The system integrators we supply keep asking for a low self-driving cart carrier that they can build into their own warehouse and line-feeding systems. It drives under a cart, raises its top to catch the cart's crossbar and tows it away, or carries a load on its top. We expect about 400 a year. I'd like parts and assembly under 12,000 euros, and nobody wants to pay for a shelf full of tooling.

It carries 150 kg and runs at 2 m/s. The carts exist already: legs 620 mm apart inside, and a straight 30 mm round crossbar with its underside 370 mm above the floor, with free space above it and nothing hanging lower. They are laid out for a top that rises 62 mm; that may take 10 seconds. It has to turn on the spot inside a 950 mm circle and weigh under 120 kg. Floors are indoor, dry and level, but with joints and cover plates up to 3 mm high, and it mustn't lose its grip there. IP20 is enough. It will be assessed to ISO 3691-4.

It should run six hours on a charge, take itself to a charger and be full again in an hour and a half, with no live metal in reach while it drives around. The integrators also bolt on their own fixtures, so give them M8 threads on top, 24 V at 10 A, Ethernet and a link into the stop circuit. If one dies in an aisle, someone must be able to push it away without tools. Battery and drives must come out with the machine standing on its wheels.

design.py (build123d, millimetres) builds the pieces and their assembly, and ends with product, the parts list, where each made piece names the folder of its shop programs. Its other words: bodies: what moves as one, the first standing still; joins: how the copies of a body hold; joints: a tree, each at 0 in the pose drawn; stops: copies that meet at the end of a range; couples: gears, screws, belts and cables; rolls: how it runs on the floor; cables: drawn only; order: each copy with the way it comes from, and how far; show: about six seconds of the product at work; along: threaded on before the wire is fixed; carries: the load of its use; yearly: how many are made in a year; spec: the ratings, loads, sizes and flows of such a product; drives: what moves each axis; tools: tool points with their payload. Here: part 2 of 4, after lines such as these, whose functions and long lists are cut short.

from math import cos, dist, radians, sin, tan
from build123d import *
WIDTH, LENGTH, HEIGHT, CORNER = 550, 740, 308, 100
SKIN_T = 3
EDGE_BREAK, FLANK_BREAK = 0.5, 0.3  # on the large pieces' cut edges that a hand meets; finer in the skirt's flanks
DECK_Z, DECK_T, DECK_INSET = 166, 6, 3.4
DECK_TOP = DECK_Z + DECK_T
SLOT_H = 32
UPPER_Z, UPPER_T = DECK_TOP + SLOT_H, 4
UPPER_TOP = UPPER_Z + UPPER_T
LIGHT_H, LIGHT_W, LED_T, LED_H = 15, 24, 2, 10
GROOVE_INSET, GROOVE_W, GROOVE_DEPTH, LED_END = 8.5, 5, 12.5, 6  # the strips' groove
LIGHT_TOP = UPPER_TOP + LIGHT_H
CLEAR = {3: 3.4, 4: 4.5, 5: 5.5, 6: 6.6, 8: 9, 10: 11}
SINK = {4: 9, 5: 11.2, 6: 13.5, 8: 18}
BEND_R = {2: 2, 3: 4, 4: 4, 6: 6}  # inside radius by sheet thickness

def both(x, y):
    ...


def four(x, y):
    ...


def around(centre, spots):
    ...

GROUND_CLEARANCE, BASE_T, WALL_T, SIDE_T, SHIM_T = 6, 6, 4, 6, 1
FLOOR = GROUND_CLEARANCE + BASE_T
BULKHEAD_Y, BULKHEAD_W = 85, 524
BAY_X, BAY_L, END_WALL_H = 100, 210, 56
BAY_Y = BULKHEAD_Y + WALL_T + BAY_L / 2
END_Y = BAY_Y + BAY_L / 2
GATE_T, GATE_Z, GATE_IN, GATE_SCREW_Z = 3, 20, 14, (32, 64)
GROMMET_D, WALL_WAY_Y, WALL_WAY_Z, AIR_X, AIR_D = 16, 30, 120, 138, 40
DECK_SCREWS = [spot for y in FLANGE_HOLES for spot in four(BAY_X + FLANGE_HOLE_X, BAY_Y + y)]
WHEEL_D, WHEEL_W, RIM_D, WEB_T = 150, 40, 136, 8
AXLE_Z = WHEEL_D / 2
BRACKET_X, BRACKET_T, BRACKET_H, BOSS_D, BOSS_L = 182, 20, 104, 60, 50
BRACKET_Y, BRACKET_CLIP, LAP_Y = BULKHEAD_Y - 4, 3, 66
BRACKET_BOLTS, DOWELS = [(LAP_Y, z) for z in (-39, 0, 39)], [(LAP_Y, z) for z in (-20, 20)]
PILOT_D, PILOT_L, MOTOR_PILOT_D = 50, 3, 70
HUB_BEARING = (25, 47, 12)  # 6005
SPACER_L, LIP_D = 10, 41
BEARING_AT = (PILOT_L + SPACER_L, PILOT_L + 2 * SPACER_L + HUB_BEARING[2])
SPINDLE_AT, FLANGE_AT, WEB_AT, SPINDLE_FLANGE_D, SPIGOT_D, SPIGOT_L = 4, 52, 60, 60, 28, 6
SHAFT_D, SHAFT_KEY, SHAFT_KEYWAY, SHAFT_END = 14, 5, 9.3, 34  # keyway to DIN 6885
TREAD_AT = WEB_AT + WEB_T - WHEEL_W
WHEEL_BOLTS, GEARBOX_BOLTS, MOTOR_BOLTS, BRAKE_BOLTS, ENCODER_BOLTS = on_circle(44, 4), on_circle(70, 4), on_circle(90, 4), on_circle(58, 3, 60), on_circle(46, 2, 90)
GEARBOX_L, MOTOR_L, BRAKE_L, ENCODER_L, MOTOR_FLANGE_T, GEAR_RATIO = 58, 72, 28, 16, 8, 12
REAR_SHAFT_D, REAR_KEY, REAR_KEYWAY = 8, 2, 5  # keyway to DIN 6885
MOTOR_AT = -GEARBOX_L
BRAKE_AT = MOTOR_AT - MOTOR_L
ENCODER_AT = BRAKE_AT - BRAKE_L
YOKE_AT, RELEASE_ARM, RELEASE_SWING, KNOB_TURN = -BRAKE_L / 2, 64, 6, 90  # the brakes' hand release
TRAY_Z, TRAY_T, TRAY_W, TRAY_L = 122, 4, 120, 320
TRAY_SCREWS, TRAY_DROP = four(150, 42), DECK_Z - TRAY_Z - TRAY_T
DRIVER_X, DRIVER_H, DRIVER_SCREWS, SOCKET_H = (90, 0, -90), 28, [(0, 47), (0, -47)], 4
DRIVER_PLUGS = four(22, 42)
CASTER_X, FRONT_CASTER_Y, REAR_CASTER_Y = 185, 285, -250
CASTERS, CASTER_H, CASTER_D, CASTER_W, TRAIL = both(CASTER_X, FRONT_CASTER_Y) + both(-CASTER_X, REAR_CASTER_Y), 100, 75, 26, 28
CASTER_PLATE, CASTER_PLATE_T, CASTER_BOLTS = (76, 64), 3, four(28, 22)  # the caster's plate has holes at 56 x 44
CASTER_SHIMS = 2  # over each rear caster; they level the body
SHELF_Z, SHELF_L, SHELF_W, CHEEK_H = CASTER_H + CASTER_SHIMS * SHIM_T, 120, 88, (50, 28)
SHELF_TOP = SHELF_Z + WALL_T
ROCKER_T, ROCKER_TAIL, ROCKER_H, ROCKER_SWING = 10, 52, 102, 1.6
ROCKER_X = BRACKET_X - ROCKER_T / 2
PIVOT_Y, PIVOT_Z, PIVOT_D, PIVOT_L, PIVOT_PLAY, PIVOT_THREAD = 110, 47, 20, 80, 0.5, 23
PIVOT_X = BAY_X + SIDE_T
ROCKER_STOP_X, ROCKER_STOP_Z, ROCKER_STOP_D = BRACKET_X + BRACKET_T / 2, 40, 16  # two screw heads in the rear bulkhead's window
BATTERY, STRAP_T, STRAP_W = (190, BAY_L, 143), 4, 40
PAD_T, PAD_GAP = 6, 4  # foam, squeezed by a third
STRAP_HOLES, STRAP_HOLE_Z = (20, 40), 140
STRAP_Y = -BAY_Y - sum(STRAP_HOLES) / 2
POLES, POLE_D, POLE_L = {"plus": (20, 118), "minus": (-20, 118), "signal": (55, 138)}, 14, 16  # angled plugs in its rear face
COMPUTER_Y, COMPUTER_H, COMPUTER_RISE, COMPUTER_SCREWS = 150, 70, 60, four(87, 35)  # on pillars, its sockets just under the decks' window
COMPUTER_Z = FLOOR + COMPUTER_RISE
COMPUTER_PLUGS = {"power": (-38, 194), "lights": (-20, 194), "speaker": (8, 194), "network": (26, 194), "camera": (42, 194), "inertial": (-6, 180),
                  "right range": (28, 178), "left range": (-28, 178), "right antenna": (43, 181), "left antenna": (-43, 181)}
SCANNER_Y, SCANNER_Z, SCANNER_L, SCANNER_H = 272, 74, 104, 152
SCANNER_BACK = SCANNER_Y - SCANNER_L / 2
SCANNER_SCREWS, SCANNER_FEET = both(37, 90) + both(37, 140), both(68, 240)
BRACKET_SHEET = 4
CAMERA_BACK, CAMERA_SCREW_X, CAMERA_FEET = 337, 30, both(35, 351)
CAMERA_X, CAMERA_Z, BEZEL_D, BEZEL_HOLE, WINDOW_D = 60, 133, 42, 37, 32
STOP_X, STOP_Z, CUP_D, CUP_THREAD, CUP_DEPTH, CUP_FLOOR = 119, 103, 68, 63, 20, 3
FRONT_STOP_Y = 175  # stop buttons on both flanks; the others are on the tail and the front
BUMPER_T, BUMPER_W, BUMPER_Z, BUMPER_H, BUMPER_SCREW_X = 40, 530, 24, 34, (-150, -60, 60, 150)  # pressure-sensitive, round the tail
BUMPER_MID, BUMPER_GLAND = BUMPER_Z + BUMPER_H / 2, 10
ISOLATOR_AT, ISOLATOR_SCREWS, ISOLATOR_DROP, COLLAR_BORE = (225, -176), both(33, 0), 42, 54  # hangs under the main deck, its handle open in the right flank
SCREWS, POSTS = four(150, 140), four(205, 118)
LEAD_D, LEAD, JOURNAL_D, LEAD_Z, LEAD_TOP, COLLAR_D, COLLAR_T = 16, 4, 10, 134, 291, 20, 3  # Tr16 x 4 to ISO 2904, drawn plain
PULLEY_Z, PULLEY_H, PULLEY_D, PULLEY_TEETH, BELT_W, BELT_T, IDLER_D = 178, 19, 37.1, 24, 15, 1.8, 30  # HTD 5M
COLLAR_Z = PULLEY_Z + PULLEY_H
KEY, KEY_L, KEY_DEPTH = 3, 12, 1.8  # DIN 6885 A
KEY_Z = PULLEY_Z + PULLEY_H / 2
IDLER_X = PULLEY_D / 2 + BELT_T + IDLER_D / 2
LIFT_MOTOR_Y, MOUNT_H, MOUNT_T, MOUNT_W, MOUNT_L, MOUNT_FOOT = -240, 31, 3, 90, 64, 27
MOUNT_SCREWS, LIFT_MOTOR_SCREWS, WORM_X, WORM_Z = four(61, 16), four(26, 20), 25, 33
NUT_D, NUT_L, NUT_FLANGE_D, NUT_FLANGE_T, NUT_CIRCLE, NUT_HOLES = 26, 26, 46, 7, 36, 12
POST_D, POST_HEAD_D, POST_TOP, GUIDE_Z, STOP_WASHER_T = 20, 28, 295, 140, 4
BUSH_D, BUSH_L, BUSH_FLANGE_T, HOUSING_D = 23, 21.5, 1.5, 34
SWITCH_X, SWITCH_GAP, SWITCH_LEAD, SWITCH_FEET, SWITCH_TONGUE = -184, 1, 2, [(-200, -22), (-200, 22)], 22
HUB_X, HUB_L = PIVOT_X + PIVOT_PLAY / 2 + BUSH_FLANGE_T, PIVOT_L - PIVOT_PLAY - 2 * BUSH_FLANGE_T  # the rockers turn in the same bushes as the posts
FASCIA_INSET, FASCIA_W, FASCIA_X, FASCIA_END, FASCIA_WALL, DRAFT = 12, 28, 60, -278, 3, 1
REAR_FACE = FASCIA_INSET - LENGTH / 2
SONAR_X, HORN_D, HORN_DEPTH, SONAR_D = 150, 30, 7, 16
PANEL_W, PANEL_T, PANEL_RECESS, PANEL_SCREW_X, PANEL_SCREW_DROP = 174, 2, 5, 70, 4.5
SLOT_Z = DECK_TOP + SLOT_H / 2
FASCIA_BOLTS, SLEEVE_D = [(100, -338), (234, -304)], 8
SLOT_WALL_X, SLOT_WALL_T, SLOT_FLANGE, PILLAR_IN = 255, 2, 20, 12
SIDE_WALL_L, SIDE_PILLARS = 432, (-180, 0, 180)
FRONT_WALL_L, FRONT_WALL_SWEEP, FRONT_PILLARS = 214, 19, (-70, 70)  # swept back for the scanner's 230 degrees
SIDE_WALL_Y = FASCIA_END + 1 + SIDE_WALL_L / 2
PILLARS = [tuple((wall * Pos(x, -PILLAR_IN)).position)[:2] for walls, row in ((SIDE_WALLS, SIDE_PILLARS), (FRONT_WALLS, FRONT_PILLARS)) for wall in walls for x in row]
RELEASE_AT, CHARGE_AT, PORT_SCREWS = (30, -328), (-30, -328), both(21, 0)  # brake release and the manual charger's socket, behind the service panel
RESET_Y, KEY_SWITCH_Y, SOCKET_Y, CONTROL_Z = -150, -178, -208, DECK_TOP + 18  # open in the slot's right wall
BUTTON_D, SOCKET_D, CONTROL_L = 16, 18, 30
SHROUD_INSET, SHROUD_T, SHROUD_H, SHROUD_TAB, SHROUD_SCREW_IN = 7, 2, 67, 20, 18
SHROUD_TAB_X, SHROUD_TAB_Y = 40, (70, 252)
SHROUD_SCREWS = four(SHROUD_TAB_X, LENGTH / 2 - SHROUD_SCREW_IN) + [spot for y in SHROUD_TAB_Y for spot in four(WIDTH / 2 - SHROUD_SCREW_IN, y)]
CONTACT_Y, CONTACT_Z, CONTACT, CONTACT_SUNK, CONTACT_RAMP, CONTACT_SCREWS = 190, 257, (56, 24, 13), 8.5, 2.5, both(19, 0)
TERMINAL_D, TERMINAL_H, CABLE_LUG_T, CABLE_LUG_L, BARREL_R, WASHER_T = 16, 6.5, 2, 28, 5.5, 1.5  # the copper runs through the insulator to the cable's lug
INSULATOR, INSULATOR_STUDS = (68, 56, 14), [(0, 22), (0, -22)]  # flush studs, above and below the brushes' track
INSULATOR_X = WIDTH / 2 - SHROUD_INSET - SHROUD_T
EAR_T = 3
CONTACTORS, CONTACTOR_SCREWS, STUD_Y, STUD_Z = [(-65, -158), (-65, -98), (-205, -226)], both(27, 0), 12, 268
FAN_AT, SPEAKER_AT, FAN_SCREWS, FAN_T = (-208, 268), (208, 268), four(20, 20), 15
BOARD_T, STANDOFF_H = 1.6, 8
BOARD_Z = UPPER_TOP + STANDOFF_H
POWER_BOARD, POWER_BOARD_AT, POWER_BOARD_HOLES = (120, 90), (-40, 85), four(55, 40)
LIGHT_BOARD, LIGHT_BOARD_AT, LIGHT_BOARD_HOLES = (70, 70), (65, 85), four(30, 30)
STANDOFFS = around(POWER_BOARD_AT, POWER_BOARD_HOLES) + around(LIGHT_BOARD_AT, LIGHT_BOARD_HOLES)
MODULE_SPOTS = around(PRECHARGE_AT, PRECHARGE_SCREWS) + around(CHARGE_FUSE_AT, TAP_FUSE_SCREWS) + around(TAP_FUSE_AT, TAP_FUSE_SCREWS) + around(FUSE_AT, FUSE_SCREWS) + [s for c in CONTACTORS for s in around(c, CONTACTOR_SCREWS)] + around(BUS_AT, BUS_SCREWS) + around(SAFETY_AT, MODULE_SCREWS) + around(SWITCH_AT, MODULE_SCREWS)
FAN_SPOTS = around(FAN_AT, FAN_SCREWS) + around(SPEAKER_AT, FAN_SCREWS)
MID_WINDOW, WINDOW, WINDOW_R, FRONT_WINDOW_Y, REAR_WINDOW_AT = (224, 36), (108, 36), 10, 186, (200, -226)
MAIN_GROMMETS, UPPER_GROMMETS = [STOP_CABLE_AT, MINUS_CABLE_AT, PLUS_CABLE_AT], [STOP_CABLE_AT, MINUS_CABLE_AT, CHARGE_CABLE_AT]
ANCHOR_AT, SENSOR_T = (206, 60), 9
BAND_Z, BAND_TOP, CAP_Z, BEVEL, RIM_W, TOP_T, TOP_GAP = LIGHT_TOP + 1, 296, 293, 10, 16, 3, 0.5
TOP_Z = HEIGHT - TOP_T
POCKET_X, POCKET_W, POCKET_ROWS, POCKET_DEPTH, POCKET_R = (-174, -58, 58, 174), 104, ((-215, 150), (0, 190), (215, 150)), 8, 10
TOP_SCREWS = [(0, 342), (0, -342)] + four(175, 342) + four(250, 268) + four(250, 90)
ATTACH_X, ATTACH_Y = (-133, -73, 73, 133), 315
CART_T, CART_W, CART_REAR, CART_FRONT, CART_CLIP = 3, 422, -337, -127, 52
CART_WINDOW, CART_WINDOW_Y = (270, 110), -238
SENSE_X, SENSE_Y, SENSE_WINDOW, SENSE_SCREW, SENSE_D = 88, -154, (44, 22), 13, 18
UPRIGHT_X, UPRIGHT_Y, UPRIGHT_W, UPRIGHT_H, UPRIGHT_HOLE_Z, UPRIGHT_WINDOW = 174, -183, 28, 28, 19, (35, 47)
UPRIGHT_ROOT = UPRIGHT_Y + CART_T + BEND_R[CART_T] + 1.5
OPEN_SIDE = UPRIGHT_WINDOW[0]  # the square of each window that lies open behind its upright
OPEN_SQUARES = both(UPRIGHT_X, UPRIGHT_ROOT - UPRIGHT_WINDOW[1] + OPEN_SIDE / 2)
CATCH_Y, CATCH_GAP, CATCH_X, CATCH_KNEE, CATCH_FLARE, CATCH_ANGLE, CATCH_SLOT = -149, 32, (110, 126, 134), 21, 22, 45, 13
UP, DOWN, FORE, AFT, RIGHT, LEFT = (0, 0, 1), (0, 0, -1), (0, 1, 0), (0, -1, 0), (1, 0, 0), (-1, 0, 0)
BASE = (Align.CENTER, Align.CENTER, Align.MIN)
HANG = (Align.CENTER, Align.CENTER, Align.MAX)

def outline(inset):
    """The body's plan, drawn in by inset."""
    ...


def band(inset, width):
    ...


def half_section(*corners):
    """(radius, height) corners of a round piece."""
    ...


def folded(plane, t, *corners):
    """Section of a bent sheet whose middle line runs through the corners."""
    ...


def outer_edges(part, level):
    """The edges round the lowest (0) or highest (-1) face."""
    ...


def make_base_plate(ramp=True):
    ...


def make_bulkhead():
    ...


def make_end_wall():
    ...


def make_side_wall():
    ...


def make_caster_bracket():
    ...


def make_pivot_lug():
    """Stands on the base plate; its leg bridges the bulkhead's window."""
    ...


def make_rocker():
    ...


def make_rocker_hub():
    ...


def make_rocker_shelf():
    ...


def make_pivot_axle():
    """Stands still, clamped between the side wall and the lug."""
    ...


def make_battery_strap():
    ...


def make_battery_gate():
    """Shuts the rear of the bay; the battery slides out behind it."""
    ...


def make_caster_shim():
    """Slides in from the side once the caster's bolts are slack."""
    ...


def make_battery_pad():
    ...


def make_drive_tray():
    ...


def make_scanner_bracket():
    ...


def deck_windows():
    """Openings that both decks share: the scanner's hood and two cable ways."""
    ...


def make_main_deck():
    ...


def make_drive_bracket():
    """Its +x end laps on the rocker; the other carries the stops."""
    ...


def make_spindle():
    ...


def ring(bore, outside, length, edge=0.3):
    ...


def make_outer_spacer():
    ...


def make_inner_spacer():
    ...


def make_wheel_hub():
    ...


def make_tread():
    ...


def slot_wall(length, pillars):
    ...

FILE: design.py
def make_slot_side():
    return slot_wall(SIDE_WALL_L, SIDE_PILLARS)


def make_control_wall():
    with BuildPart() as wall:
        add(slot_wall(SIDE_WALL_L, SIDE_PILLARS))
        with BuildSketch(Plane.XZ):
            for y, d in ((RESET_Y, BUTTON_D), (KEY_SWITCH_Y, BUTTON_D), (SOCKET_Y, SOCKET_D)):
                with Locations((SIDE_WALL_Y - y, CONTROL_Z - DECK_TOP)):
                    Circle(d / 2 + 0.15)
        extrude(amount=SLOT_WALL_T, mode=Mode.SUBTRACT)
    return wall.part


def make_slot_front():
    return slot_wall(FRONT_WALL_L, FRONT_PILLARS)


# ---------------------------------------------------------------- upper body


def make_upper_deck():
    with BuildPart() as deck:
        with BuildSketch():
            add(outline(SKIN_T))
            add(deck_windows(), mode=Mode.SUBTRACT)
            with Locations((0, LIFT_MOTOR_Y)):
                RectangleRounded(MOUNT_W + 6, 84, 6, mode=Mode.SUBTRACT)
            with Locations((WORM_X, LIFT_MOTOR_Y + 90)):
                RectangleRounded(62, 152, 6, mode=Mode.SUBTRACT)
            with Locations(REAR_WINDOW_AT):
                RectangleRounded(*WINDOW, WINDOW_R, rotation=90, mode=Mode.SUBTRACT)
            with Locations(*UPPER_GROMMETS):
                Circle(GROMMET_D / 2, mode=Mode.SUBTRACT)
            with Locations((SWITCH_X - 3, 0)):
                RectangleRounded(48, SWITCH_TONGUE + 4, 3, mode=Mode.SUBTRACT)  # the lower limit switch
            with Locations(*SCREWS):
                Circle(NUT_FLANGE_D / 2 + 3, mode=Mode.SUBTRACT)
            with Locations(*POSTS):
                Circle(HOUSING_D / 2 + 2, mode=Mode.SUBTRACT)
            with Locations(*around((0, LIFT_MOTOR_Y), MOUNT_SCREWS)):
                Circle(7, mode=Mode.SUBTRACT)  # the key reaches the belt's setting screws
            with Locations(FAN_AT, SPEAKER_AT):
                with GridLocations(7, 0, 5, 1):
                    SlotOverall(32, 4, rotation=90, mode=Mode.SUBTRACT)
            with Locations(*PILLARS):
                Circle(CLEAR[6] / 2, mode=Mode.SUBTRACT)
            with Locations(*[spot for bolt in FASCIA_BOLTS for spot in both(*bolt)]):
                Circle(CLEAR[5] / 2, mode=Mode.SUBTRACT)
        extrude(amount=UPPER_T)
        chamfer(outer_edges(deck, 0), EDGE_BREAK)
        with Locations(*MODULE_SPOTS, *SWITCH_FEET, *FAN_SPOTS):
            Hole(4 / 2)
        with Locations(*SHROUD_SCREWS, *STANDOFFS):
            Hole(3 / 2)
    return deck.part


def front_half(inset, width, gap):
    with BuildSketch() as plan:
        add(band(inset, width))
        with Locations((0, gap)):
            Rectangle(WIDTH, LENGTH, align=(Align.CENTER, Align.MIN), mode=Mode.INTERSECT)
    return plan.sketch


def make_light_band():
    """One of two halves. The strip sticks to the groove's inner wall and shines out through the outer one."""
    inner = GROOVE_INSET + GROOVE_W
    with BuildPart() as light:
        extrude(front_half(0.5, LIGHT_W - 0.5, 0.2), LIGHT_H, dir=UP)
        extrude(band(GROOVE_INSET, GROOVE_W).moved(Pos(0, 0, LIGHT_H)), GROOVE_DEPTH, dir=DOWN, mode=Mode.SUBTRACT)
        Box(WIDTH - 2 * inner, 2 * LED_END, LIGHT_H, align=BASE, mode=Mode.SUBTRACT)  # lets the leads in
        with Locations(*[(x, y) for x, y in SHROUD_SCREWS if y > 0]):
            Hole(5 / 2)
    return light.part


def make_shroud():
    t, w = SHROUD_T, SHROUD_TAB
    tabs = [Location((x, s * (LENGTH / 2 - SHROUD_INSET), 0), (0, 0, 90 - 90 * s)) for x in (SHROUD_TAB_X, -SHROUD_TAB_X) for s in (1, -1)]
    tabs += [Location((s * (WIDTH / 2 - SHROUD_INSET), v * y, 0), (0, 0, -90 * s)) for y in SHROUD_TAB_Y for v in (1, -1) for s in (1, -1)]
    with BuildPart() as tab:
        extrude(folded(Plane.YZ, t, (-t / 2, 6), (-t / 2, t / 2), (-18, t / 2)), w / 2, both=True)
        with Locations((0, SHROUD_INSET - SHROUD_SCREW_IN)):
            Hole(CLEAR[3] / 2)
    with BuildPart() as shroud:
        extrude(band(SHROUD_INSET, t), SHROUD_H)
        with Locations(*tabs):
            Box(w + 2 * t, 4 * t, 6, align=BASE, mode=Mode.SUBTRACT)  # bend reliefs
            add(tab.part)
        with BuildSketch(Plane.YZ):
            with Locations((CONTACT_Y, CONTACT_Z - LIGHT_TOP)):
                RectangleRounded(CONTACT[0] + 6, CONTACT[1] + 6, 7)
                with Locations(*INSULATOR_STUDS):
                    Circle(4 / 2)
        extrude(amount=WIDTH, both=True, mode=Mode.SUBTRACT)
    return shroud.part


def make_contact():
    with BuildPart() as contact:
        with BuildSketch():
            RectangleRounded(CONTACT[0], CONTACT[1], 4)
        extrude(amount=CONTACT[2])
        chamfer(contact.edges().group_by(Axis.Z)[-1], CONTACT_RAMP)
        Cylinder(TERMINAL_D / 2, TERMINAL_H, align=HANG)
        with Locations(Plane((0, 0, -TERMINAL_H), z_dir=DOWN)):
            Hole(6 / 2, 12)
        with Locations(*[Plane((x, y, 0), z_dir=DOWN) for x, y in CONTACT_SCREWS]):
            Hole(4 / 2, 8)
    return contact.part


def make_insulator():
    with BuildPart() as block:
        with BuildSketch():
            RectangleRounded(INSULATOR[0], INSULATOR[1], 4)
        extrude(amount=-INSULATOR[2])
        with BuildSketch():
            RectangleRounded(CONTACT[0] + 0.4, CONTACT[1] + 0.4, 4.2)
        extrude(amount=-CONTACT_SUNK, mode=Mode.SUBTRACT)
        Hole(TERMINAL_D / 2 + 0.5)
        with Locations(*[Plane((x, y, -INSULATOR[2]), z_dir=DOWN) for x, y in CONTACT_SCREWS]):
            CounterSinkHole(CLEAR[4] / 2, SINK[4] / 2, counter_sink_angle=90)
        with Locations(*INSULATOR_STUDS):
            Hole(CLEAR[4] / 2)
    return block.part


def board(size, holes):
    with BuildPart() as piece:
        with BuildSketch():
            Rectangle(*size)
            with Locations(*holes):
                Circle(3.2 / 2, mode=Mode.SUBTRACT)
        extrude(amount=BOARD_T)
    return piece.part


def make_power_board():
    return board(POWER_BOARD, POWER_BOARD_HOLES)


def make_light_board():
    return board(LIGHT_BOARD, LIGHT_BOARD_HOLES)


# ---------------------------------------------------------------- cap


def make_cap_band(edge=EDGE_BREAK):
    with BuildPart() as cap:
        extrude(band(0, SKIN_T), BAND_TOP - BAND_Z)
        if edge:
            chamfer(cap.edges().group_by(Axis.Z)[0], edge)
    return cap.part


def make_cap_deck():
    top, sheet = HEIGHT - CAP_Z, TOP_Z - CAP_Z
    with BuildPart() as deck:
        extrude(outline(0).moved(Pos(0, 0, top)), BAND_TOP - HEIGHT)
        chamfer(deck.edges().group_by(Axis.Z)[-1], BEVEL)
        extrude(outline(SKIN_T + 0.3), BAND_TOP - CAP_Z)  # spigot in the band
        extrude(outline(RIM_W).moved(Pos(0, 0, top)), -TOP_T, mode=Mode.SUBTRACT)
        chamfer(deck.faces().sort_by(Axis.Z)[-1].inner_wires()[0].edges(), EDGE_BREAK)
        with BuildSketch():
            for y, length in POCKET_ROWS:
                with Locations(*[(x, y) for x in POCKET_X]):
                    RectangleRounded(POCKET_W, length, POCKET_R)
        extrude(amount=POCKET_DEPTH, mode=Mode.SUBTRACT)
        with Locations(*POSTS):
            Cylinder(POST_HEAD_D / 2 + 0.15, POST_TOP - CAP_Z, align=BASE, mode=Mode.SUBTRACT)
        with Locations(*[(x, y, sheet) for x, y in POSTS]):
            CounterSinkHole(CLEAR[8] / 2, SINK[8] / 2, counter_sink_angle=90)
        with Locations(*[(x, s * ATTACH_Y) for x in ATTACH_X for s in (1, -1)]):
            Hole(8 / 2)
        with Locations(*TOP_SCREWS):
            Hole(4 / 2)
        with Locations(*both(SENSE_X, SENSE_Y)):
            Hole((SENSE_D + 1) / 2)
        with Locations(*[spot for centre in both(SENSE_X, SENSE_Y) + [ANCHOR_AT] for spot in around(centre, both(SENSE_SCREW, 0))]):
            Hole(3 / 2)
    return deck.part


def make_top_sheet():
    with BuildPart() as sheet:
        extrude(outline(RIM_W + TOP_GAP), TOP_T)
        with Locations(*[(x, s * ATTACH_Y) for x in ATTACH_X for s in (1, -1)]):
            Hole(CLEAR[8] / 2)
        with Locations(*both(SENSE_X, SENSE_Y)):
            Hole((SENSE_D + 1) / 2)  # the cart sensors' faces
        chamfer(sheet.edges().group_by(Axis.Z)[-1], EDGE_BREAK)
        with Locations(*[(x, y, TOP_T) for x, y in TOP_SCREWS]):
            CounterSinkHole(CLEAR[4] / 2, SINK[4] / 2, counter_sink_angle=90)
    return sheet.part


def make_cart_plate(edge=EDGE_BREAK):
    t, side = CART_T, CART_W / 2
    with BuildPart() as upright:
        extrude(folded(Plane.YZ, t, (UPRIGHT_ROOT, t / 2), (UPRIGHT_Y + t / 2, t / 2), (UPRIGHT_Y + t / 2, UPRIGHT_H)), UPRIGHT_W / 2, both=True)
        if edge:
            chamfer(outer_edges(upright, -1), edge)
        with Locations(Plane((0, UPRIGHT_Y, UPRIGHT_HOLE_Z), z_dir=AFT)):
            Hole(8.4 / 2)
    with BuildPart() as plate:
        with BuildSketch() as plan:
            Polygon((side, CART_FRONT), (-side, CART_FRONT), (-side, CART_REAR + CART_CLIP), (CART_CLIP - side, CART_REAR), (side - CART_CLIP, CART_REAR), (side, CART_REAR + CART_CLIP), align=None)
            fillet(plan.vertices().filter_by_position(Axis.Y, CART_REAR, CART_REAR + CART_CLIP), 6)
            with Locations((0, CART_WINDOW_Y)):
                RectangleRounded(*CART_WINDOW, 6, mode=Mode.SUBTRACT)
            with Locations(*both(SENSE_X, SENSE_Y)):
                RectangleRounded(*SENSE_WINDOW, 1.5, mode=Mode.SUBTRACT)
        extrude(amount=t)
        if edge:
            chamfer(plate.edges().group_by(Axis.Z)[-1], edge)
        with BuildSketch():
            with Locations(*both(UPRIGHT_X, UPRIGHT_ROOT - UPRIGHT_WINDOW[1] / 2)):
                Rectangle(*UPRIGHT_WINDOW)
            with Locations(*[(x, -ATTACH_Y) for x in ATTACH_X]):
                Circle(CLEAR[8] / 2)
        extrude(amount=t, mode=Mode.SUBTRACT)
        if edge:
            with BuildSketch(Plane.XY.offset(t)):
                with Locations(*OPEN_SQUARES):
                    Rectangle(OPEN_SIDE + 2 * edge, OPEN_SIDE + 2 * edge)
            extrude(amount=-2 * edge, taper=45, mode=Mode.SUBTRACT)
        with Locations(*both(UPRIGHT_X, 0)):
            add(upright.part)
    return plate.part


def make_catch():
    """A flared channel for the cart's crossbar; x = 0 is its inner end."""
    t, wall, a = CART_T, (CATCH_GAP + CART_T) / 2, radians(CATCH_ANGLE)
    tip = (wall + CATCH_FLARE * sin(a), CATCH_KNEE + CATCH_FLARE * cos(a))
    foot, turn = t + BEND_R[t], (BEND_R[t] + t / 2) * tan(a / 2)
    knee, end, slot = CATCH_X[1] - CATCH_X[0], CATCH_X[2] - CATCH_X[0], UPRIGHT_X - CATCH_X[0]
    with BuildPart() as catch:
        extrude(folded(Plane.YZ, t, (0, t / 2), (wall, t / 2), (wall, CATCH_KNEE), tip), CART_W / 2 - CATCH_X[0], dir=RIGHT)
        with BuildSketch(Plane.XZ):
            Polygon((0, foot), (knee, CATCH_KNEE - turn), (knee, 3 * CATCH_KNEE), (0, 3 * CATCH_KNEE), align=None)
            with Locations((slot, foot + 3)):
                Rectangle(CATCH_SLOT, CATCH_KNEE - foot, align=(Align.CENTER, Align.MIN))
        extrude(amount=-2 * tip[0], mode=Mode.SUBTRACT)
        with BuildSketch(Plane((0, wall, CATCH_KNEE), x_dir=RIGHT, z_dir=(0, -cos(a), sin(a)))):
            Polygon((knee, turn), (end, CATCH_FLARE), (knee, CATCH_FLARE), align=None)
            with Locations((slot, 0)):
                Rectangle(CATCH_SLOT, 10, align=(Align.CENTER, Align.MIN))
        extrude(amount=t, both=True, mode=Mode.SUBTRACT)
        mirror(about=Plane.XZ)
    return catch.part


# ---------------------------------------------------------------- bought parts


def screw(d, length, head, top):
    """A shank under the head's (radius, height) corners, with a hexagon socket from the level top."""
    with BuildPart() as piece:
        revolve(half_section((0, -length), (0.4 * d, -length), (d / 2, 0.1 * d - length), *head, (0, top)), Axis.Z)
        with BuildSketch(Plane.XY.offset(top)):
            RegularPolygon(0.31 * d, 6, major_radius=False)
        extrude(amount=-0.35 * d, mode=Mode.SUBTRACT)
    return piece.part


def make_cap_screw(d, length):
    r = {3: 5.5, 4: 7, 5: 8.5, 6: 10, 8: 13, 10: 16}[d] / 2
    return screw(d, length, [(d / 2, 0), (r, 0), (r, 0.9 * d), (r - 0.1 * d, d)], d)


def make_button_screw(d, length):
    r, h = {3: 5.7, 4: 7.6, 5: 9.5, 6: 10.5, 8: 14, 10: 17.5}[d] / 2, 0.55 * d
    return screw(d, length, [(d / 2, 0), (r, 0), (r, 0.15 * h), (0.9 * r, 0.42 * h), (0.7 * r, 0.76 * h), (0.4 * d, h)], h)


def make_sunk_screw(d, length):
    return screw(d, length, [(d / 2, -0.62 * d), (1.12 * d, 0)], 0)


def make_set_screw(d, length):
    return screw(d, length, [(d / 2, 0)], 0)


def make_nut(d, flats, height, collar=0):
    with BuildPart() as nut:
        with BuildSketch():
            RegularPolygon(flats / 2, 6, major_radius=False)
        extrude(amount=height)
        Cylinder(0.45 * flats, height + collar, align=BASE)
        Hole(d / 2)
    return nut.part


def make_pillar(d, flats, height, stud, depth):
    with BuildPart() as pillar:
        with BuildSketch():
            RegularPolygon(flats / 2, 6, major_radius=False)
        extrude(amount=height)
        Cylinder(d / 2, stud, align=HANG)
        with Locations((0, 0, height)):
            Hole(d / 2, depth)
    return pillar.part


def make_stud():
    with BuildPart() as stud:
        Cylinder(4 / 2, 25, align=BASE)
        chamfer(stud.edges().sort_by(Axis.Z)[-1], 0.45)
    return stud.part


def make_panel_knob():
    with BuildPart() as knob:
        with BuildSketch():
            Circle(8)
            with PolarLocations(8.2, 18):
                Circle(0.8, mode=Mode.SUBTRACT)
            Circle(8.5 / 2 - 0.02, mode=Mode.SUBTRACT)
        extrude(amount=4.5)
    return knob.part


def make_cable_lug():
    with BuildPart() as lug:
        with BuildSketch():
            SlotCenterPoint((4, 0), (8, 0), 14)
            Circle(6.4 / 2, mode=Mode.SUBTRACT)
        extrude(amount=CABLE_LUG_T)
        with Locations(Plane((12, 0, BARREL_R), z_dir=RIGHT)):
            Cylinder(BARREL_R, CABLE_LUG_L - 12, align=BASE)
    return lug.part


def make_insert():
    with BuildPart() as insert:
        Cylinder(6 / 2, 8, align=HANG)
        Hole(5 / 2)
    return insert.part


def make_dowel():
    with BuildPart() as pin:
        Cylinder(3, 16, align=BASE)
        chamfer(pin.edges().filter_by(GeomType.CIRCLE), 0.6)
    return pin.part


def make_ring_nut(thread, outside, height, face):
    with BuildPart() as nut:
        revolve(half_section((thread / 2, 0), (face / 2, 0), (outside / 2, 1.5), (outside / 2, height), (thread / 2, height)), Axis.Z)
        with PolarLocations(outside / 2, 4):
            Box(4, 5, height, align=BASE, mode=Mode.SUBTRACT)
    return nut.part


def make_key():
    with BuildPart() as key:
        with BuildSketch():
            SlotOverall(KEY_L, KEY)
        extrude(amount=KEY)
    return key.part


def make_gearbox():
    with BuildPart() as case:
        with BuildSketch(Plane.XY.offset(-10)):
            RectangleRounded(62, 62, 6)
        with BuildSketch(Plane.XY.offset(-GEARBOX_L)):
            RectangleRounded(80, 80, 6)
        extrude(amount=10)
        Cylinder(30, GEARBOX_L, align=HANG)
        Cylinder(PILOT_D / 2 - 0.02, PILOT_L, align=BASE)
        revolve(half_section((0, -GEARBOX_L), (MOTOR_PILOT_D / 2, -GEARBOX_L), (MOTOR_PILOT_D / 2, 3.2 - GEARBOX_L), (10, 3.2 - GEARBOX_L), (10, 5.95 - GEARBOX_L), (25, 5.95 - GEARBOX_L), (25, -12), (8.55, -12), (8.55, PILOT_L), (0, PILOT_L)), Axis.Z, mode=Mode.SUBTRACT)
        with Locations(*GEARBOX_BOLTS, *[(x, y, 10 - GEARBOX_L) for x, y in MOTOR_BOLTS]):
            Cylinder(5 / 2, 10, align=HANG, mode=Mode.SUBTRACT)
    return case.part


def make_gearbox_output():
    with BuildPart() as shaft:
        revolve(half_section((0, -27), (24.5, -27), (24.5, -12.05), (8.5, -12.05), (8.5, PILOT_L), (SHAFT_D / 2, PILOT_L), (SHAFT_D / 2, SHAFT_END - 1.5), (SHAFT_D / 2 - 0.5, SHAFT_END - 1), (0, SHAFT_END - 1)), Axis.Z)
        with Locations((0, 0, 8)):
            Box(SHAFT_KEYWAY - 0.3, SHAFT_KEY - 0.02, 22, align=(Align.MIN, Align.CENTER, Align.MIN))
    return shaft.part


def make_gearbox_input():
    with BuildPart() as hub:
        revolve(half_section((SHAFT_D / 2, 6), (24.9, 6), (24.9, 30.95), (0, 30.95), (0, 26), (SHAFT_D / 2, 26)), Axis.Z)
        Box(SHAFT_KEYWAY, SHAFT_KEY, 26, align=(Align.MIN, Align.CENTER, Align.MIN), mode=Mode.SUBTRACT)
    return hub.part


def make_drive_motor():
    with BuildPart() as motor:
        with BuildSketch():
            RectangleRounded(80, 80, 6)
        extrude(amount=-MOTOR_FLANGE_T)
        Cylinder(39, MOTOR_L, align=HANG)
        Cylinder(MOTOR_PILOT_D / 2 - 0.02, 3, align=BASE)
        with Locations((42, 0, -50)):
            Box(12, 20, 22)  # power plug
        revolve(half_section((0, 3), (7.55, 3), (7.55, -10), (21, -10), (21, -58), (4.05, -58), (4.05, -MOTOR_L), (0, -MOTOR_L)), Axis.Z, mode=Mode.SUBTRACT)
        with Locations(*MOTOR_BOLTS):
            Hole(CLEAR[5] / 2)
        with Locations(*[Plane((x, y, -MOTOR_L), z_dir=DOWN) for x, y in BRAKE_BOLTS]):
            Hole(4 / 2, 10)
    return motor.part


def make_drive_rotor():
    end = -MOTOR_L - BRAKE_L - ENCODER_L + 4
    with BuildPart() as rotor:
        revolve(half_section((0, 25), (SHAFT_D / 2, 25), (SHAFT_D / 2, 4), (7.5, 4), (7.5, -10.1), (20.5, -10.1), (20.5, -57.9), (REAR_SHAFT_D / 2, -57.9), (REAR_SHAFT_D / 2, end), (0, end)), Axis.Z)
        with Locations((0, 0, -MOTOR_L - 3)):
            Box(REAR_KEYWAY - 0.2, REAR_KEY - 0.02, 10, align=(Align.MIN, Align.CENTER, Align.MAX))
        with Locations((0, 0, 8)):
            Box(SHAFT_KEYWAY - 0.3, SHAFT_KEY - 0.02, 15, align=(Align.MIN, Align.CENTER, Align.MIN))
    return rotor.part


def make_brake():
    with BuildPart() as brake:
        revolve(half_section((9, 0), (35, 0), (35, -BRAKE_L), (9, -BRAKE_L), (9, -10), (24, -10), (24, -4), (9, -4)), Axis.Z)
        with Locations((36, 0, -18)):
            Box(6, 10, 10)
        with Locations(*BRAKE_BOLTS):
            Hole(CLEAR[4] / 2)
        with Locations(*[Plane((x, y, -BRAKE_L), z_dir=DOWN) for x, y in ENCODER_BOLTS]):
            Hole(3 / 2, 8)
        with Locations(*[Plane((0, s * 35, YOKE_AT), z_dir=(0, s, 0)) for s in (1, -1)]):
            Hole(2.05, 4.1)
    return brake.part


def make_brake_lever():
    """The brake's own release yoke; its springs bring it back."""
    with BuildPart() as lever:
        with BuildSketch(Plane.XY.offset(YOKE_AT)):
            Circle(39.5)
            Circle(36.5, mode=Mode.SUBTRACT)
            with Locations((4, 0)):
                Rectangle(80, 80, align=(Align.MIN, Align.CENTER), mode=Mode.SUBTRACT)
        extrude(amount=4, both=True)
        with Locations(*[Plane((0, s * 31, YOKE_AT), z_dir=(0, s, 0)) for s in (1, -1)]):
            Cylinder(2, 7, align=BASE)
        with Locations((-38, 0, YOKE_AT)):
            Box(RELEASE_ARM - 32, 12, 4, align=(Align.MAX, Align.CENTER, Align.CENTER))
        with Locations((-RELEASE_ARM, 0)):
            Hole(1)
    return lever.part


def make_brake_disc():
    bore = REAR_SHAFT_D / 2 - 0.005
    with BuildPart() as disc:
        revolve(half_section((bore, -2), (8, -2), (8, -4.1), (23.5, -4.1), (23.5, -9.9), (8, -9.9), (8, -14), (bore, -14)), Axis.Z)
        Box(REAR_KEYWAY, REAR_KEY, BRAKE_L, align=(Align.MIN, Align.CENTER, Align.MAX), mode=Mode.SUBTRACT)
    return disc.part


def make_encoder():
    with BuildPart() as encoder:
        with BuildSketch():
            SlotOverall(54, 10, rotation=90)
        extrude(amount=-2)
        Cylinder(18, ENCODER_L, align=HANG)
        with Locations((20, 0, -9)):
            Box(8, 12, 8)
        revolve(half_section((0, 0), (6.1, 0), (6.1, -6), (14, -6), (14, -13), (0, -13)), Axis.Z, mode=Mode.SUBTRACT)
        with Locations(*ENCODER_BOLTS):
            Hole(CLEAR[3] / 2)
    return encoder.part


def make_encoder_disc():
    bore = REAR_SHAFT_D / 2 + 0.015  # set with retaining compound
    with BuildPart() as disc:
        revolve(half_section((bore, -1), (6, -1), (6, -8), (13, -8), (13, -9), (bore, -9)), Axis.Z)
    return disc.part


def make_caster_plate():
    with BuildPart() as plate:
        with BuildSketch():
            RectangleRounded(*CASTER_PLATE, 8)
        extrude(amount=-CASTER_PLATE_T)
        Cylinder(26, 9, align=HANG)
        revolve(half_section((0, 0), (6, 0), (6, -17.1), (10, -17.1), (10, -20), (0, -20)), Axis.Z)
        with Locations(*CASTER_BOLTS):
            Hole(CLEAR[8] / 2)
    return plate.part


def make_caster_fork():
    axle = (-TRAIL, CASTER_D / 2 - CASTER_H)
    with BuildPart() as fork:
        with BuildSketch(Plane.YZ):
            Polygon((18, -13), (-20, -13), (axle[0] - 11, axle[1]), (axle[0] + 9, axle[1] - 6), align=None)
            with Locations(axle):
                Circle(11)
        extrude(amount=CASTER_W / 2 + 4, both=True)
        with Locations((0, 0, -17)):
            Box(CASTER_W + 2, 4 * CASTER_D, CASTER_H, align=HANG, mode=Mode.SUBTRACT)
        with Locations((0, 0, -9.02)):
            Cylinder(26, 7.98, align=HANG)
        Hole(6.05, 17)
        with Locations((0, *axle)):
            Cylinder(5, CASTER_W + 12, rotation=(0, 90, 0))
    return fork.part


def make_caster_wheel():
    with BuildPart() as wheel:
        Cylinder(CASTER_D / 2, CASTER_W)
        fillet(wheel.edges().filter_by(GeomType.CIRCLE), 5)
        Cylinder(10, CASTER_W + 1.8)
        Hole(5.03)
    return wheel.part


def make_bush():
    bore, seat = POST_D / 2 + 0.04, BUSH_D / 2 + 0.025  # E10 once pressed in
    with BuildPart() as bush:
        revolve(half_section((bore, BUSH_FLANGE_T), (15, BUSH_FLANGE_T), (15, 0), (seat, 0), (seat, BUSH_FLANGE_T - BUSH_L), (bore, BUSH_FLANGE_T - BUSH_L)), Axis.Z)
    return bush.part


def make_pulley():
    with BuildPart() as pulley:
        with BuildSketch():
            Circle(PULLEY_D / 2)
            with PolarLocations(PULLEY_D / 2 - 0.6, PULLEY_TEETH):
                Circle(1.55, mode=Mode.SUBTRACT)
        extrude(amount=PULLEY_H)
        with Locations((0, 0, 0.75), (0, 0, PULLEY_H - 0.75)):
            Cylinder(21.5, 1.5)
        Hole(JOURNAL_D / 2 + 0.01)
        Box(JOURNAL_D / 2 + 1.4, KEY, PULLEY_H, align=(Align.MIN, Align.CENTER, Align.MIN), mode=Mode.SUBTRACT)
    return pulley.part


def belt_loop(r):
    """The belt's face that lies r from the pulleys' middles."""
    x, y = SCREWS[0]
    with BuildSketch() as loop:
        RectangleRounded(2 * (x + r), 2 * (y + r), r)
        with Locations((0, (LIFT_MOTOR_Y - y) / 2)):
            SlotCenterToCenter(-LIFT_MOTOR_Y - y, 2 * r, rotation=90)
        fillet([v for v in loop.vertices() if abs(abs(v.X) - r) < 0.01 and abs(v.Y + y + r) < 0.01], IDLER_X - r)
    return loop.sketch


def make_belt():
    with BuildPart() as belt:
        extrude(belt_loop(PULLEY_D / 2 + BELT_T), BELT_W / 2, both=True)
        extrude(belt_loop(PULLEY_D / 2), BELT_W / 2, both=True, mode=Mode.SUBTRACT)
    return belt.part


def make_idler_sleeve():
    low, top = PULLEY_Z - DECK_TOP, COLLAR_Z - DECK_TOP
    with BuildPart() as sleeve:
        revolve(half_section((3.1, 0), (9, 0), (9, low + 0.9), (6, low + 0.9), (6, top - 0.9), (8, top - 0.9), (8, top), (3.1, top)), Axis.Z)
    return sleeve.part


def make_lift_motor():
    with BuildPart() as motor:
        with BuildSketch():
            RectangleRounded(68, 68, 8)
        extrude(amount=50)
        with Locations(Plane((WORM_X, -30, WORM_Z), z_dir=FORE)):
            Cylinder(17, 188, align=BASE)  # worm and encoder
        with Locations(Plane((WORM_X, 36, WORM_Z), z_dir=FORE)):
            Cylinder(27, 104, align=BASE)
        revolve(half_section((0, 0), (7.05, 0), (7.05, 22), (19, 22), (19, 44), (0, 44)), Axis.Z, mode=Mode.SUBTRACT)
        with Locations(*[Plane((x, y, 0), z_dir=DOWN) for x, y in LIFT_MOTOR_SCREWS]):
            Hole(5 / 2, 11)
    return motor.part


def make_lift_motor_shaft():
    face = DECK_TOP + MOUNT_H
    end, shoulder = PULLEY_Z + 0.2 - face, COLLAR_Z - face
    with BuildPart() as shaft:
        revolve(half_section((2, end), (JOURNAL_D / 2, end), (JOURNAL_D / 2, shoulder), (7, shoulder), (7, 22.1), (18.5, 22.1), (18.5, 43.9), (0, 43.9), (0, end + 10), (2, end + 10)), Axis.Z)
        with BuildSketch(Plane((JOURNAL_D / 2 - KEY_DEPTH, 0, KEY_Z - face), x_dir=UP, z_dir=RIGHT)):
            SlotOverall(KEY_L, KEY)
        extrude(amount=KEY, mode=Mode.SUBTRACT)
    return shaft.part


def module(size, foot, holes, d=4):
    """A boxed unit on a mounting flange."""
    with BuildPart() as unit:
        with BuildSketch():
            RectangleRounded(*foot, 3)
        extrude(amount=EAR_T)
        with BuildSketch():
            RectangleRounded(size[0], size[1], 2)
        extrude(amount=size[2])
        with Locations(*holes):
            Hole(CLEAR[d] / 2)
    return unit.part


def make_battery():
    with BuildPart() as pack:
        Box(*BATTERY, align=BASE)
        chamfer(pack.edges(), 5)
        with Locations(*[Plane((x, -BATTERY[1] / 2, z - FLOOR), z_dir=AFT) for x, z in POLES.values()]):
            Cylinder(POLE_D / 2, POLE_L, align=BASE)
    return pack.part


def make_computer():
    with BuildPart() as computer:
        add(module((160, 108, COMPUTER_H), (188, 108), COMPUTER_SCREWS, 5))
        with Locations((0, -8, COMPUTER_H)):
            with GridLocations(10, 0, 15, 1):
                Box(6, 56, 12, align=HANG, mode=Mode.SUBTRACT)  # cooling fins
        with Locations(*[(x, y - COMPUTER_Y, COMPUTER_H) for x, y in COMPUTER_PLUGS.values()]):
            Box(11, 8, SOCKET_H, align=BASE)  # keyed sockets
        with Locations((DRIVER_PLUGS[0][0], -54, COMPUTER_H - 5)):
            Box(11, 2 * SOCKET_H, 8)  # CAN
    return computer.part


def make_motor_driver():
    with BuildPart() as driver:
        add(module((78, 84, DRIVER_H), (78, 104), DRIVER_SCREWS))
        with Locations((0, 0, DRIVER_H)):
            Box(70, 28, SOCKET_H, align=BASE)  # sockets for supply, logic, CAN and torque off
        with Locations(*[(x, y, 17) for x, y in DRIVER_PLUGS]):
            Box(28, 2 * SOCKET_H, 16)  # sockets for motor, brake, encoder and CAN
    return driver.part

def make_scanner():
    hood = 88
    with BuildPart() as scanner:
        with BuildSketch():
            RectangleRounded(102, SCANNER_L, 8)
        extrude(amount=hood)
        revolve(half_section((0, hood), (38, hood), (38, hood + 8), (45, SCANNER_H - 14), (45, SCANNER_H - 2), (43, SCANNER_H), (0, SCANNER_H)), Axis.Z)
        with Locations((0, -SCANNER_L / 2 + 12, 0)):
            Box(80, 24, SCANNER_H, align=BASE)
        with Locations(*[Plane((x, -SCANNER_L / 2, z - SCANNER_Z), z_dir=AFT) for x, z in SCANNER_SCREWS]):
            Hole(5 / 2, 10)
    return scanner.part


def make_camera():
    with BuildPart() as camera:
        with BuildSketch():
            SlotOverall(2 * CAMERA_X + 50, 30)
        extrude(amount=22)
        with Locations(*both(CAMERA_X, 0)):
            Cylinder(13, 28, align=BASE)
        with Locations(*[Plane((x, 0, 0), z_dir=DOWN) for x in (CAMERA_SCREW_X, -CAMERA_SCREW_X)]):
            Hole(4 / 2, 8)
    return camera.part


def make_tail_bumper():
    """Foam on a carrier; the gland for its lead passes the skirt."""
    with BuildPart() as bumper:
        with BuildSketch():
            add(outline(0).moved(Pos(0, -BUMPER_T, 0)))
            Rectangle(BUMPER_W, LENGTH, align=(Align.CENTER, Align.MAX), mode=Mode.INTERSECT)
            add(outline(0), mode=Mode.SUBTRACT)
        extrude(amount=BUMPER_H)
        with Locations(*[Plane((x, -LENGTH / 2, BUMPER_H / 2), z_dir=FORE) for x in BUMPER_SCREW_X]):
            Hole(4 / 2, 10)
        with Locations(Plane((STOP_X, -LENGTH / 2, BUMPER_H / 2), z_dir=FORE)):
            Cylinder(BUMPER_GLAND / 2, 10, align=BASE)
    return bumper.part


def make_stop_button():
    with BuildPart() as button:
        revolve(half_section((0, -16), (11, -16), (11, 0), (14.5, 0), (14.5, 7), (18, 8), (18, 15), (16.5, 17.5), (13, 18.5), (9, 18.5), (8, 17.7), (0, 17.7)), Axis.Z)
    return button.part


def make_stop_contacts():
    with BuildPart() as block:
        Cylinder(15, 8, align=HANG)
        with Locations((0, 0, -8)):
            Box(30, 30, 20, align=HANG)
        Hole(11, 15)
    return block.part


def make_sonar():
    with BuildPart() as sonar:
        Cylinder(SONAR_D / 2, FASCIA_W - HORN_DEPTH + 2, align=BASE)
        chamfer(sonar.edges().sort_by(Axis.Z)[-1], 1)
        Cylinder(11, 6, align=HANG)
    return sonar.part


def make_antenna():
    with BuildPart() as antenna:
        Cylinder(18, 14, align=BASE)
        fillet(antenna.edges().sort_by(Axis.Z)[-1], 4)
    return antenna.part


def make_isolator():
    with BuildPart() as isolator:
        add(module((56, 46, 74), (76, 46), ISOLATOR_SCREWS))
        with Locations(Plane((0, -23, ISOLATOR_DROP), x_dir=RIGHT, z_dir=AFT)):
            Cylinder(COLLAR_BORE / 2 + 3, 23, align=BASE)  # guard collar
            with Locations((0, 0, 2)):
                Cylinder(COLLAR_BORE / 2, 23, align=BASE, mode=Mode.SUBTRACT)
            Cylinder(17, 7, align=BASE)
            Box(8, 32, 22, align=BASE)  # handle
            with Locations((0, 9, 16)):
                Cylinder(3.5, 8, rotation=(0, 90, 0), mode=Mode.SUBTRACT)  # takes a padlock
    return isolator.part


def make_charge_socket():
    with BuildPart() as socket:
        add(module((30, 24, 28), (52, 24), PORT_SCREWS))
        with Locations(Plane((0, -12, SLOT_H / 2), z_dir=AFT)):
            Cylinder(11, 10, align=BASE)
            with Locations((0, 0, 2)):
                Cylinder(9, 10, align=BASE, mode=Mode.SUBTRACT)
    return socket.part


def make_release_housing():
    with BuildPart() as housing:
        add(module((30, 24, 28), (52, 24), PORT_SCREWS))
        with Locations(Plane((0, -12, SLOT_H / 2), z_dir=AFT)):
            Hole(3.05, 5)
            with Locations((0, 0, -4)):
                Cylinder(9.1, 10, align=HANG, mode=Mode.SUBTRACT)
        with Locations(Plane((15, 1, SLOT_H / 2), z_dir=RIGHT)):
            Hole(2.6, 8)  # takes the cable's sheath
    return housing.part


def make_release_knob():
    """A quarter turn winds in 14 mm of cable."""
    with BuildPart() as knob:
        revolve(half_section((0, 2), (10, 2), (10, 0.1), (3, 0.1), (3, -4.05), (9, -4.05), (9, -13.95), (0, -13.95)), Axis.Z)
        with BuildSketch(Plane.XY.offset(2)):
            SlotOverall(26, 6)
        extrude(amount=10)
    return knob.part


def control(d, *face):
    """A threaded unit for a panel hole; face: (radius, height) corners inside its rim."""
    with BuildPart() as unit:
        revolve(half_section((0, -CONTROL_L), (d / 2, -CONTROL_L), (d / 2, 0), (d / 2 + 2, 0), (d / 2 + 1.5, 2), *face), Axis.Z)
    return unit.part


def make_contactor():
    with BuildPart() as contactor:
        with BuildSketch():
            SlotOverall(66, 16)
        extrude(amount=EAR_T)
        Cylinder(20, STUD_Z - UPPER_TOP - 8, align=BASE)
        with Locations((0, STUD_Y), (0, -STUD_Y)):
            Cylinder(6, STUD_Z - UPPER_TOP + 6, align=BASE)
        with Locations(*CONTACTOR_SCREWS):
            Hole(CLEAR[4] / 2)
    return contactor.part


def make_fan():
    with BuildPart() as fan:
        with BuildSketch():
            RectangleRounded(50, 50, 4)
            Circle(23, mode=Mode.SUBTRACT)
            Circle(11)
            with PolarLocations(17, 7):
                Rectangle(15, 3, rotation=20)
            with Locations(*FAN_SCREWS):
                Circle(CLEAR[4] / 2, mode=Mode.SUBTRACT)
        extrude(amount=FAN_T)
    return fan.part


def make_speaker():
    with BuildPart() as speaker:
        with BuildSketch():
            RectangleRounded(50, 50, 4)
        extrude(amount=EAR_T)
        revolve(half_section((0, EAR_T), (23, EAR_T), (14, 12), (14, 20), (0, 20)), Axis.Z)
        Cone(21, 8, 7, align=BASE, mode=Mode.SUBTRACT)
        with Locations(*FAN_SCREWS):
            Hole(CLEAR[4] / 2)
    return speaker.part


def make_led_strip():
    with BuildPart() as strip:
        extrude(front_half(GROOVE_INSET + GROOVE_W - LED_T, LED_T, LED_END), LED_H, dir=UP)
    return strip.part


def make_cart_sensor():
    with BuildPart() as sensor:
        with BuildSketch():
            RectangleRounded(36, 20, 3)
        extrude(amount=-SENSOR_T)
        Cylinder(SENSE_D / 2, HEIGHT + CART_T - CAP_Z - POCKET_DEPTH, align=BASE)  # its face is flush with the cart plate, 3 under the crossbar
        with Locations(*both(SENSE_SCREW, 0)):
            Hole(CLEAR[3] / 2)
    return sensor.part


def make_junction():
    with BuildPart() as junction:
        with BuildSketch():
            RectangleRounded(32, 20, 3)
        extrude(amount=-SENSOR_T)
        Box(16, 20, 23, align=HANG)
        with Locations(*both(SENSE_SCREW, 0)):
            Hole(CLEAR[3] / 2)
    return junction.part


def make_limit_switch():
    with BuildPart() as switch:
        Cylinder(4, 32, align=HANG)
    return switch.part


def make_grommet():
    r = GROMMET_D / 2 + 0.25
    with BuildPart() as grommet:
        revolve(half_section((6, 1.5), (9.5, 1.5), (9.5, 0), (r, 0), (r, -6.5), (r - 0.8, -8), (6, -8)), Axis.Z)
    return grommet.part


def trim(size):
    """Lines the edge of a cable window."""
    with BuildPart() as liner:
        for out, amount in ((2.5, 1.5), (0.25, -6.5)):
            with BuildSketch():
                RectangleRounded(size[0] + 2 * out, size[1] + 2 * out, WINDOW_R + out)
                RectangleRounded(size[0] - 3, size[1] - 3, WINDOW_R - 1.5, mode=Mode.SUBTRACT)
            extrude(amount=amount)
    return liner.part


def holder(width, d, *heights):
    """A self-adhesive block that grips cables of diameter d at these heights."""
    with BuildPart() as clamp:
        Box(width, 14, max(heights) + d / 2 + 3, align=BASE)
        with Locations(*[Plane((0, 0, z), z_dir=FORE) for z in heights]):
            Hole(d / 2 + 0.1)
    return clamp.part


# ---------------------------------------------------------------- where the copies stand


def at(x, y, z, way=UP, x_dir=None):
    return Location(Plane((x, y, z), x_dir=x_dir, z_dir=way))


def each(spots, z, way=UP):
    return [at(x, y, z, way) for x, y in spots]


HALF_TURN, TURNED_OVER = Rot(0, 0, 180), Rot(0, 180, 0)
DRIVES = [at(s * BRACKET_X, 0, AXLE_Z, (s, 0, 0), FORE) for s in (1, -1)]  # right, left
PIVOTS = [at(0, PIVOT_Y, PIVOT_Z, (s, 0, 0), FORE) for s in (1, -1)]
CONTROLS = {y: at(SLOT_WALL_X, y, CONTROL_Z, RIGHT, FORE) for y in (RESET_Y, KEY_SWITCH_Y, SOCKET_Y)}
PANEL_SCREWS = [at(x, y, SLOT_Z - PANEL_SCREW_DROP, AFT) for x, y in both(PANEL_SCREW_X, REAR_FACE + PANEL_RECESS - PANEL_T)]
STOPS = [at(STOP_X, -LENGTH / 2, STOP_Z, AFT, RIGHT), at(WIDTH / 2, FRONT_STOP_Y, STOP_Z, RIGHT, FORE),
         at(-WIDTH / 2, FRONT_STOP_Y, STOP_Z, LEFT, AFT), at(-STOP_X, LENGTH / 2, STOP_Z, FORE, LEFT)]  # tail, right, left, front
CONTACTS = [at(INSULATOR_X, CONTACT_Y, CONTACT_Z, RIGHT, FORE), at(-INSULATOR_X, CONTACT_Y, CONTACT_Z, LEFT, AFT)]
PULLEYS = SCREWS + [(0, LIFT_MOTOR_Y)]
MOUNT_TOP, BOARD_TOP, CAP_SKIN = DECK_TOP + MOUNT_H, BOARD_Z + BOARD_T, CAP_Z + POCKET_DEPTH
LEVER_X, KNOB_AT = BRACKET_X + BRAKE_AT + YOKE_AT, (RELEASE_AT[0], RELEASE_AT[1] - 12, SLOT_Z)
CLAMP_AT, CLAMP_H = (ANCHOR_AT[0], 30), 8
TERMINAL_AT, LED_Z = -CONTACT_SUNK - TERMINAL_H, UPPER_TOP + LIGHT_H - GROOVE_DEPTH + LED_H / 2
HEAD_X = INSULATOR_X + TERMINAL_AT - BARREL_R


def on_drives(z, spots=((0, 0),), way=UP):
    return [drive * at(x, y, z, way, RIGHT) for drive in DRIVES for x, y in spots]


if __name__ == "__main__":
    def put(piece, places):
        return [place * piece for place in places]

    assembly = Compound(children=[
        Pos(0, 0, GROUND_CLEARANCE) * make_base_plate(),  # Base plate-1
        *put(make_bulkhead(), [at(0, s * (BULKHEAD_Y + WALL_T / 2), FLOOR, AFT, RIGHT) for s in (1, -1)]),  # Bulkhead
        at(0, END_Y + WALL_T / 2, FLOOR, AFT, RIGHT) * make_end_wall(),  # End wall-1
        *put(make_side_wall(), [Location((x, y, FLOOR), (0, 0, 0 if x > 0 else 180)) for x, y in four(BAY_X, BAY_Y)]),  # Side wall
        *put(make_caster_bracket(), [Location((x, y, SHELF_Z), (0, 0, 0 if x > 0 else 180)) for x, y in both(BAY_X + SIDE_T, REAR_CASTER_Y)]),  # Caster bracket
        *put(make_pivot_lug(), [Pos(x, y, FLOOR) for x, y in both(PIVOT_X + PIVOT_L + SIDE_T / 2, PIVOT_Y)]),  # Pivot lug
        *put(make_rocker(), [Pos(x, y, 0) for x, y in both(ROCKER_X, 0)]),  # Rocker
        *put(make_rocker_hub(), [pivot * Pos(0, 0, HUB_X) for pivot in PIVOTS]),  # Rocker hub
        *put(make_rocker_shelf(), [Location((x, y, CASTER_H), (0, 0, 0 if x > 0 else 180)) for x, y in CASTERS[:2]]),  # Rocker shelf
        *put(make_bush(), [pivot * at(0, 0, z, way) for pivot in PIVOTS for z, way in ((HUB_X, DOWN), (HUB_X + HUB_L, UP))]),  # Pivot bush
        *put(make_pivot_axle(), [pivot * Pos(0, 0, PIVOT_X) for pivot in PIVOTS]),  # Pivot axle
        *put(make_button_screw(10, 25), [pivot * at(0, 0, z, way) for pivot in PIVOTS for z, way in ((BAY_X, DOWN), (PIVOT_X + PIVOT_L + SIDE_T, UP))]),  # Pivot screw
        *put(make_dowel(), on_drives(-ROCKER_T, DOWELS)),  # Dowel
        *put(make_drive_bracket(), DRIVES),  # Drive bracket
        *put(make_button_screw(8, 30), on_drives(BRACKET_T, BRACKET_BOLTS)),  # Bracket bolt
        *put(make_cap_screw(10, 20), [at(x, y, AXLE_Z + s * ROCKER_STOP_Z, AFT) for x, y in both(ROCKER_STOP_X, -BRACKET_Y) for s in (1, -1)]),  # Rocker stop
        *put(ring(32.6, HUB_BEARING[1], HUB_BEARING[2], 0), [drive * Pos(0, 0, z) for drive in DRIVES for z in BEARING_AT]),  # Wheel bearing outer
        *put(ring(HUB_BEARING[0], 32, HUB_BEARING[2], 0), [drive * Pos(0, 0, z) for drive in DRIVES for z in BEARING_AT]),  # Wheel bearing inner
        *put(make_outer_spacer(), [drive * Pos(0, 0, z - SPACER_L) for drive in DRIVES for z in BEARING_AT]),  # Outer spacer
        *put(make_inner_spacer(), on_drives(BEARING_AT[1] - SPACER_L)),  # Inner spacer
        *put(make_spindle(), DRIVES),  # Spindle
        *put(make_ring_nut(HUB_BEARING[0], 38, 7, 31.5), on_drives(BEARING_AT[0], way=DOWN)),  # Spindle nut
        *put(make_wheel_hub(), on_drives(TREAD_AT)),  # Wheel hub
        *put(make_tread(), on_drives(TREAD_AT)),  # Tread
        *put(make_cap_screw(6, 16), on_drives(WEB_AT + WEB_T, WHEEL_BOLTS)),  # Wheel bolt
        *put(make_gearbox(), DRIVES),  # Gearbox
        *put(make_gearbox_output(), DRIVES),  # Gearbox output
        *put(make_gearbox_input(), on_drives(MOTOR_AT)),  # Gearbox input
        *put(make_cap_screw(5, 30), on_drives(BRACKET_T, GEARBOX_BOLTS)),  # Gearbox screw
        *put(make_drive_motor(), on_drives(MOTOR_AT)),  # Drive motor
        *put(make_drive_rotor(), on_drives(MOTOR_AT)),  # Drive rotor
        *put(make_cap_screw(5, 16), on_drives(MOTOR_AT - MOTOR_FLANGE_T, MOTOR_BOLTS, DOWN)),  # Motor screw
        *put(make_brake(), on_drives(BRAKE_AT)),  # Brake
        *put(make_brake_disc(), on_drives(BRAKE_AT)),  # Brake disc
        *put(make_brake_lever(), on_drives(BRAKE_AT)),  # Brake lever
        *put(make_cap_screw(4, 35), on_drives(ENCODER_AT, BRAKE_BOLTS, DOWN)),  # Brake screw
        *put(make_encoder(), on_drives(ENCODER_AT)),  # Encoder
        *put(make_encoder_disc(), on_drives(ENCODER_AT)),  # Encoder disc
        *put(make_cap_screw(3, 8), on_drives(ENCODER_AT - 2, ENCODER_BOLTS, DOWN)),  # Encoder screw
        *put(make_caster_plate(), each(CASTERS, CASTER_H)),  # Caster plate
        *put(make_caster_fork(), each(CASTERS, CASTER_H)),  # Caster fork
        *put(make_caster_wheel(), [at(x, y - TRAIL, CASTER_D / 2, RIGHT) for x, y in CASTERS]),  # Caster wheel
        *put(make_caster_shim(), [Location((x, y, CASTER_H + k * SHIM_T), (0, 0, 0 if x > 0 else 180)) for x, y in CASTERS[2:] for k in range(CASTER_SHIMS)]),  # Caster shim
        *put(make_button_screw(8, 20), each([s for c in CASTERS for s in around(c, CASTER_BOLTS)], CASTER_H - CASTER_PLATE_T, DOWN)),  # Caster bolt
        *put(make_nut(8, 13, 6.8, 2.4), each([s for c in CASTERS for s in around(c, CASTER_BOLTS)], SHELF_TOP)),  # Caster nut
        Pos(0, -BAY_Y, FLOOR) * make_battery(),  # Battery-1
        *put(make_battery_pad(), [at(0, STRAP_Y, FLOOR + BATTERY[2] + PAD_GAP, DOWN, RIGHT), at(0, -END_Y - PAD_GAP, GATE_Z + END_WALL_H / 2, FORE, RIGHT)]),  # Battery pad
        Pos(0, -END_Y, GATE_Z) * make_battery_gate(),  # Battery gate-1
        *put(make_button_screw(5, 10), [at(s * (BAY_X + SIDE_T + GATE_T), GATE_IN - END_Y, z, (s, 0, 0)) for s in (1, -1) for z in GATE_SCREW_Z]),  # Gate screw
        Pos(0, STRAP_Y, FLOOR + BATTERY[2] + PAD_GAP) * make_battery_strap(),  # Battery strap-1
        *put(make_button_screw(4, 10), [at(s * (BAY_X + SIDE_T), -y - BAY_Y, STRAP_HOLE_Z, (s, 0, 0)) for s in (1, -1) for y in STRAP_HOLES]),  # Strap screw
        *put(make_pillar(5, 8, COMPUTER_RISE, 6, 10), each(around((0, COMPUTER_Y), COMPUTER_SCREWS), FLOOR)),  # Computer pillar
        Pos(0, COMPUTER_Y, COMPUTER_Z) * make_computer(),  # Computer-1
        *put(make_cap_screw(5, 10), each(around((0, COMPUTER_Y), COMPUTER_SCREWS), COMPUTER_Z + EAR_T)),  # Computer screw
        Pos(0, SCANNER_BACK, FLOOR) * make_scanner_bracket(),  # Scanner bracket-1
        Pos(0, SCANNER_Y, SCANNER_Z) * make_scanner(),  # Scanner-1
        *put(make_cap_screw(5, 12), [at(x, SCANNER_BACK - BRACKET_SHEET, z, AFT) for x, z in SCANNER_SCREWS]),  # Scanner screw
        *put(make_cap_screw(6, 10), each(SCANNER_FEET, FLOOR + BRACKET_SHEET)),  # Scanner foot screw
        Pos(0, 0, TRAY_Z) * make_drive_tray(),  # Drive tray-1
        *put(make_pillar(5, 8, TRAY_DROP, 6, 10), each(TRAY_SCREWS, DECK_Z, DOWN)),  # Tray pillar
        *put(make_cap_screw(5, 12), each(TRAY_SCREWS, TRAY_Z, DOWN)),  # Tray screw
        *put(make_motor_driver(), [Pos(x, 0, TRAY_Z + TRAY_T) for x in DRIVER_X]),  # Motor driver
        *put(make_cap_screw(4, 8), each([s for x in DRIVER_X for s in around((x, 0), DRIVER_SCREWS)], TRAY_Z + TRAY_T + EAR_T)),  # Driver screw
        Pos(0, 0, DECK_Z) * make_main_deck(),  # Main deck-1
        *put(make_sunk_screw(6, 12), each(DECK_SCREWS, DECK_TOP)),  # Deck screw
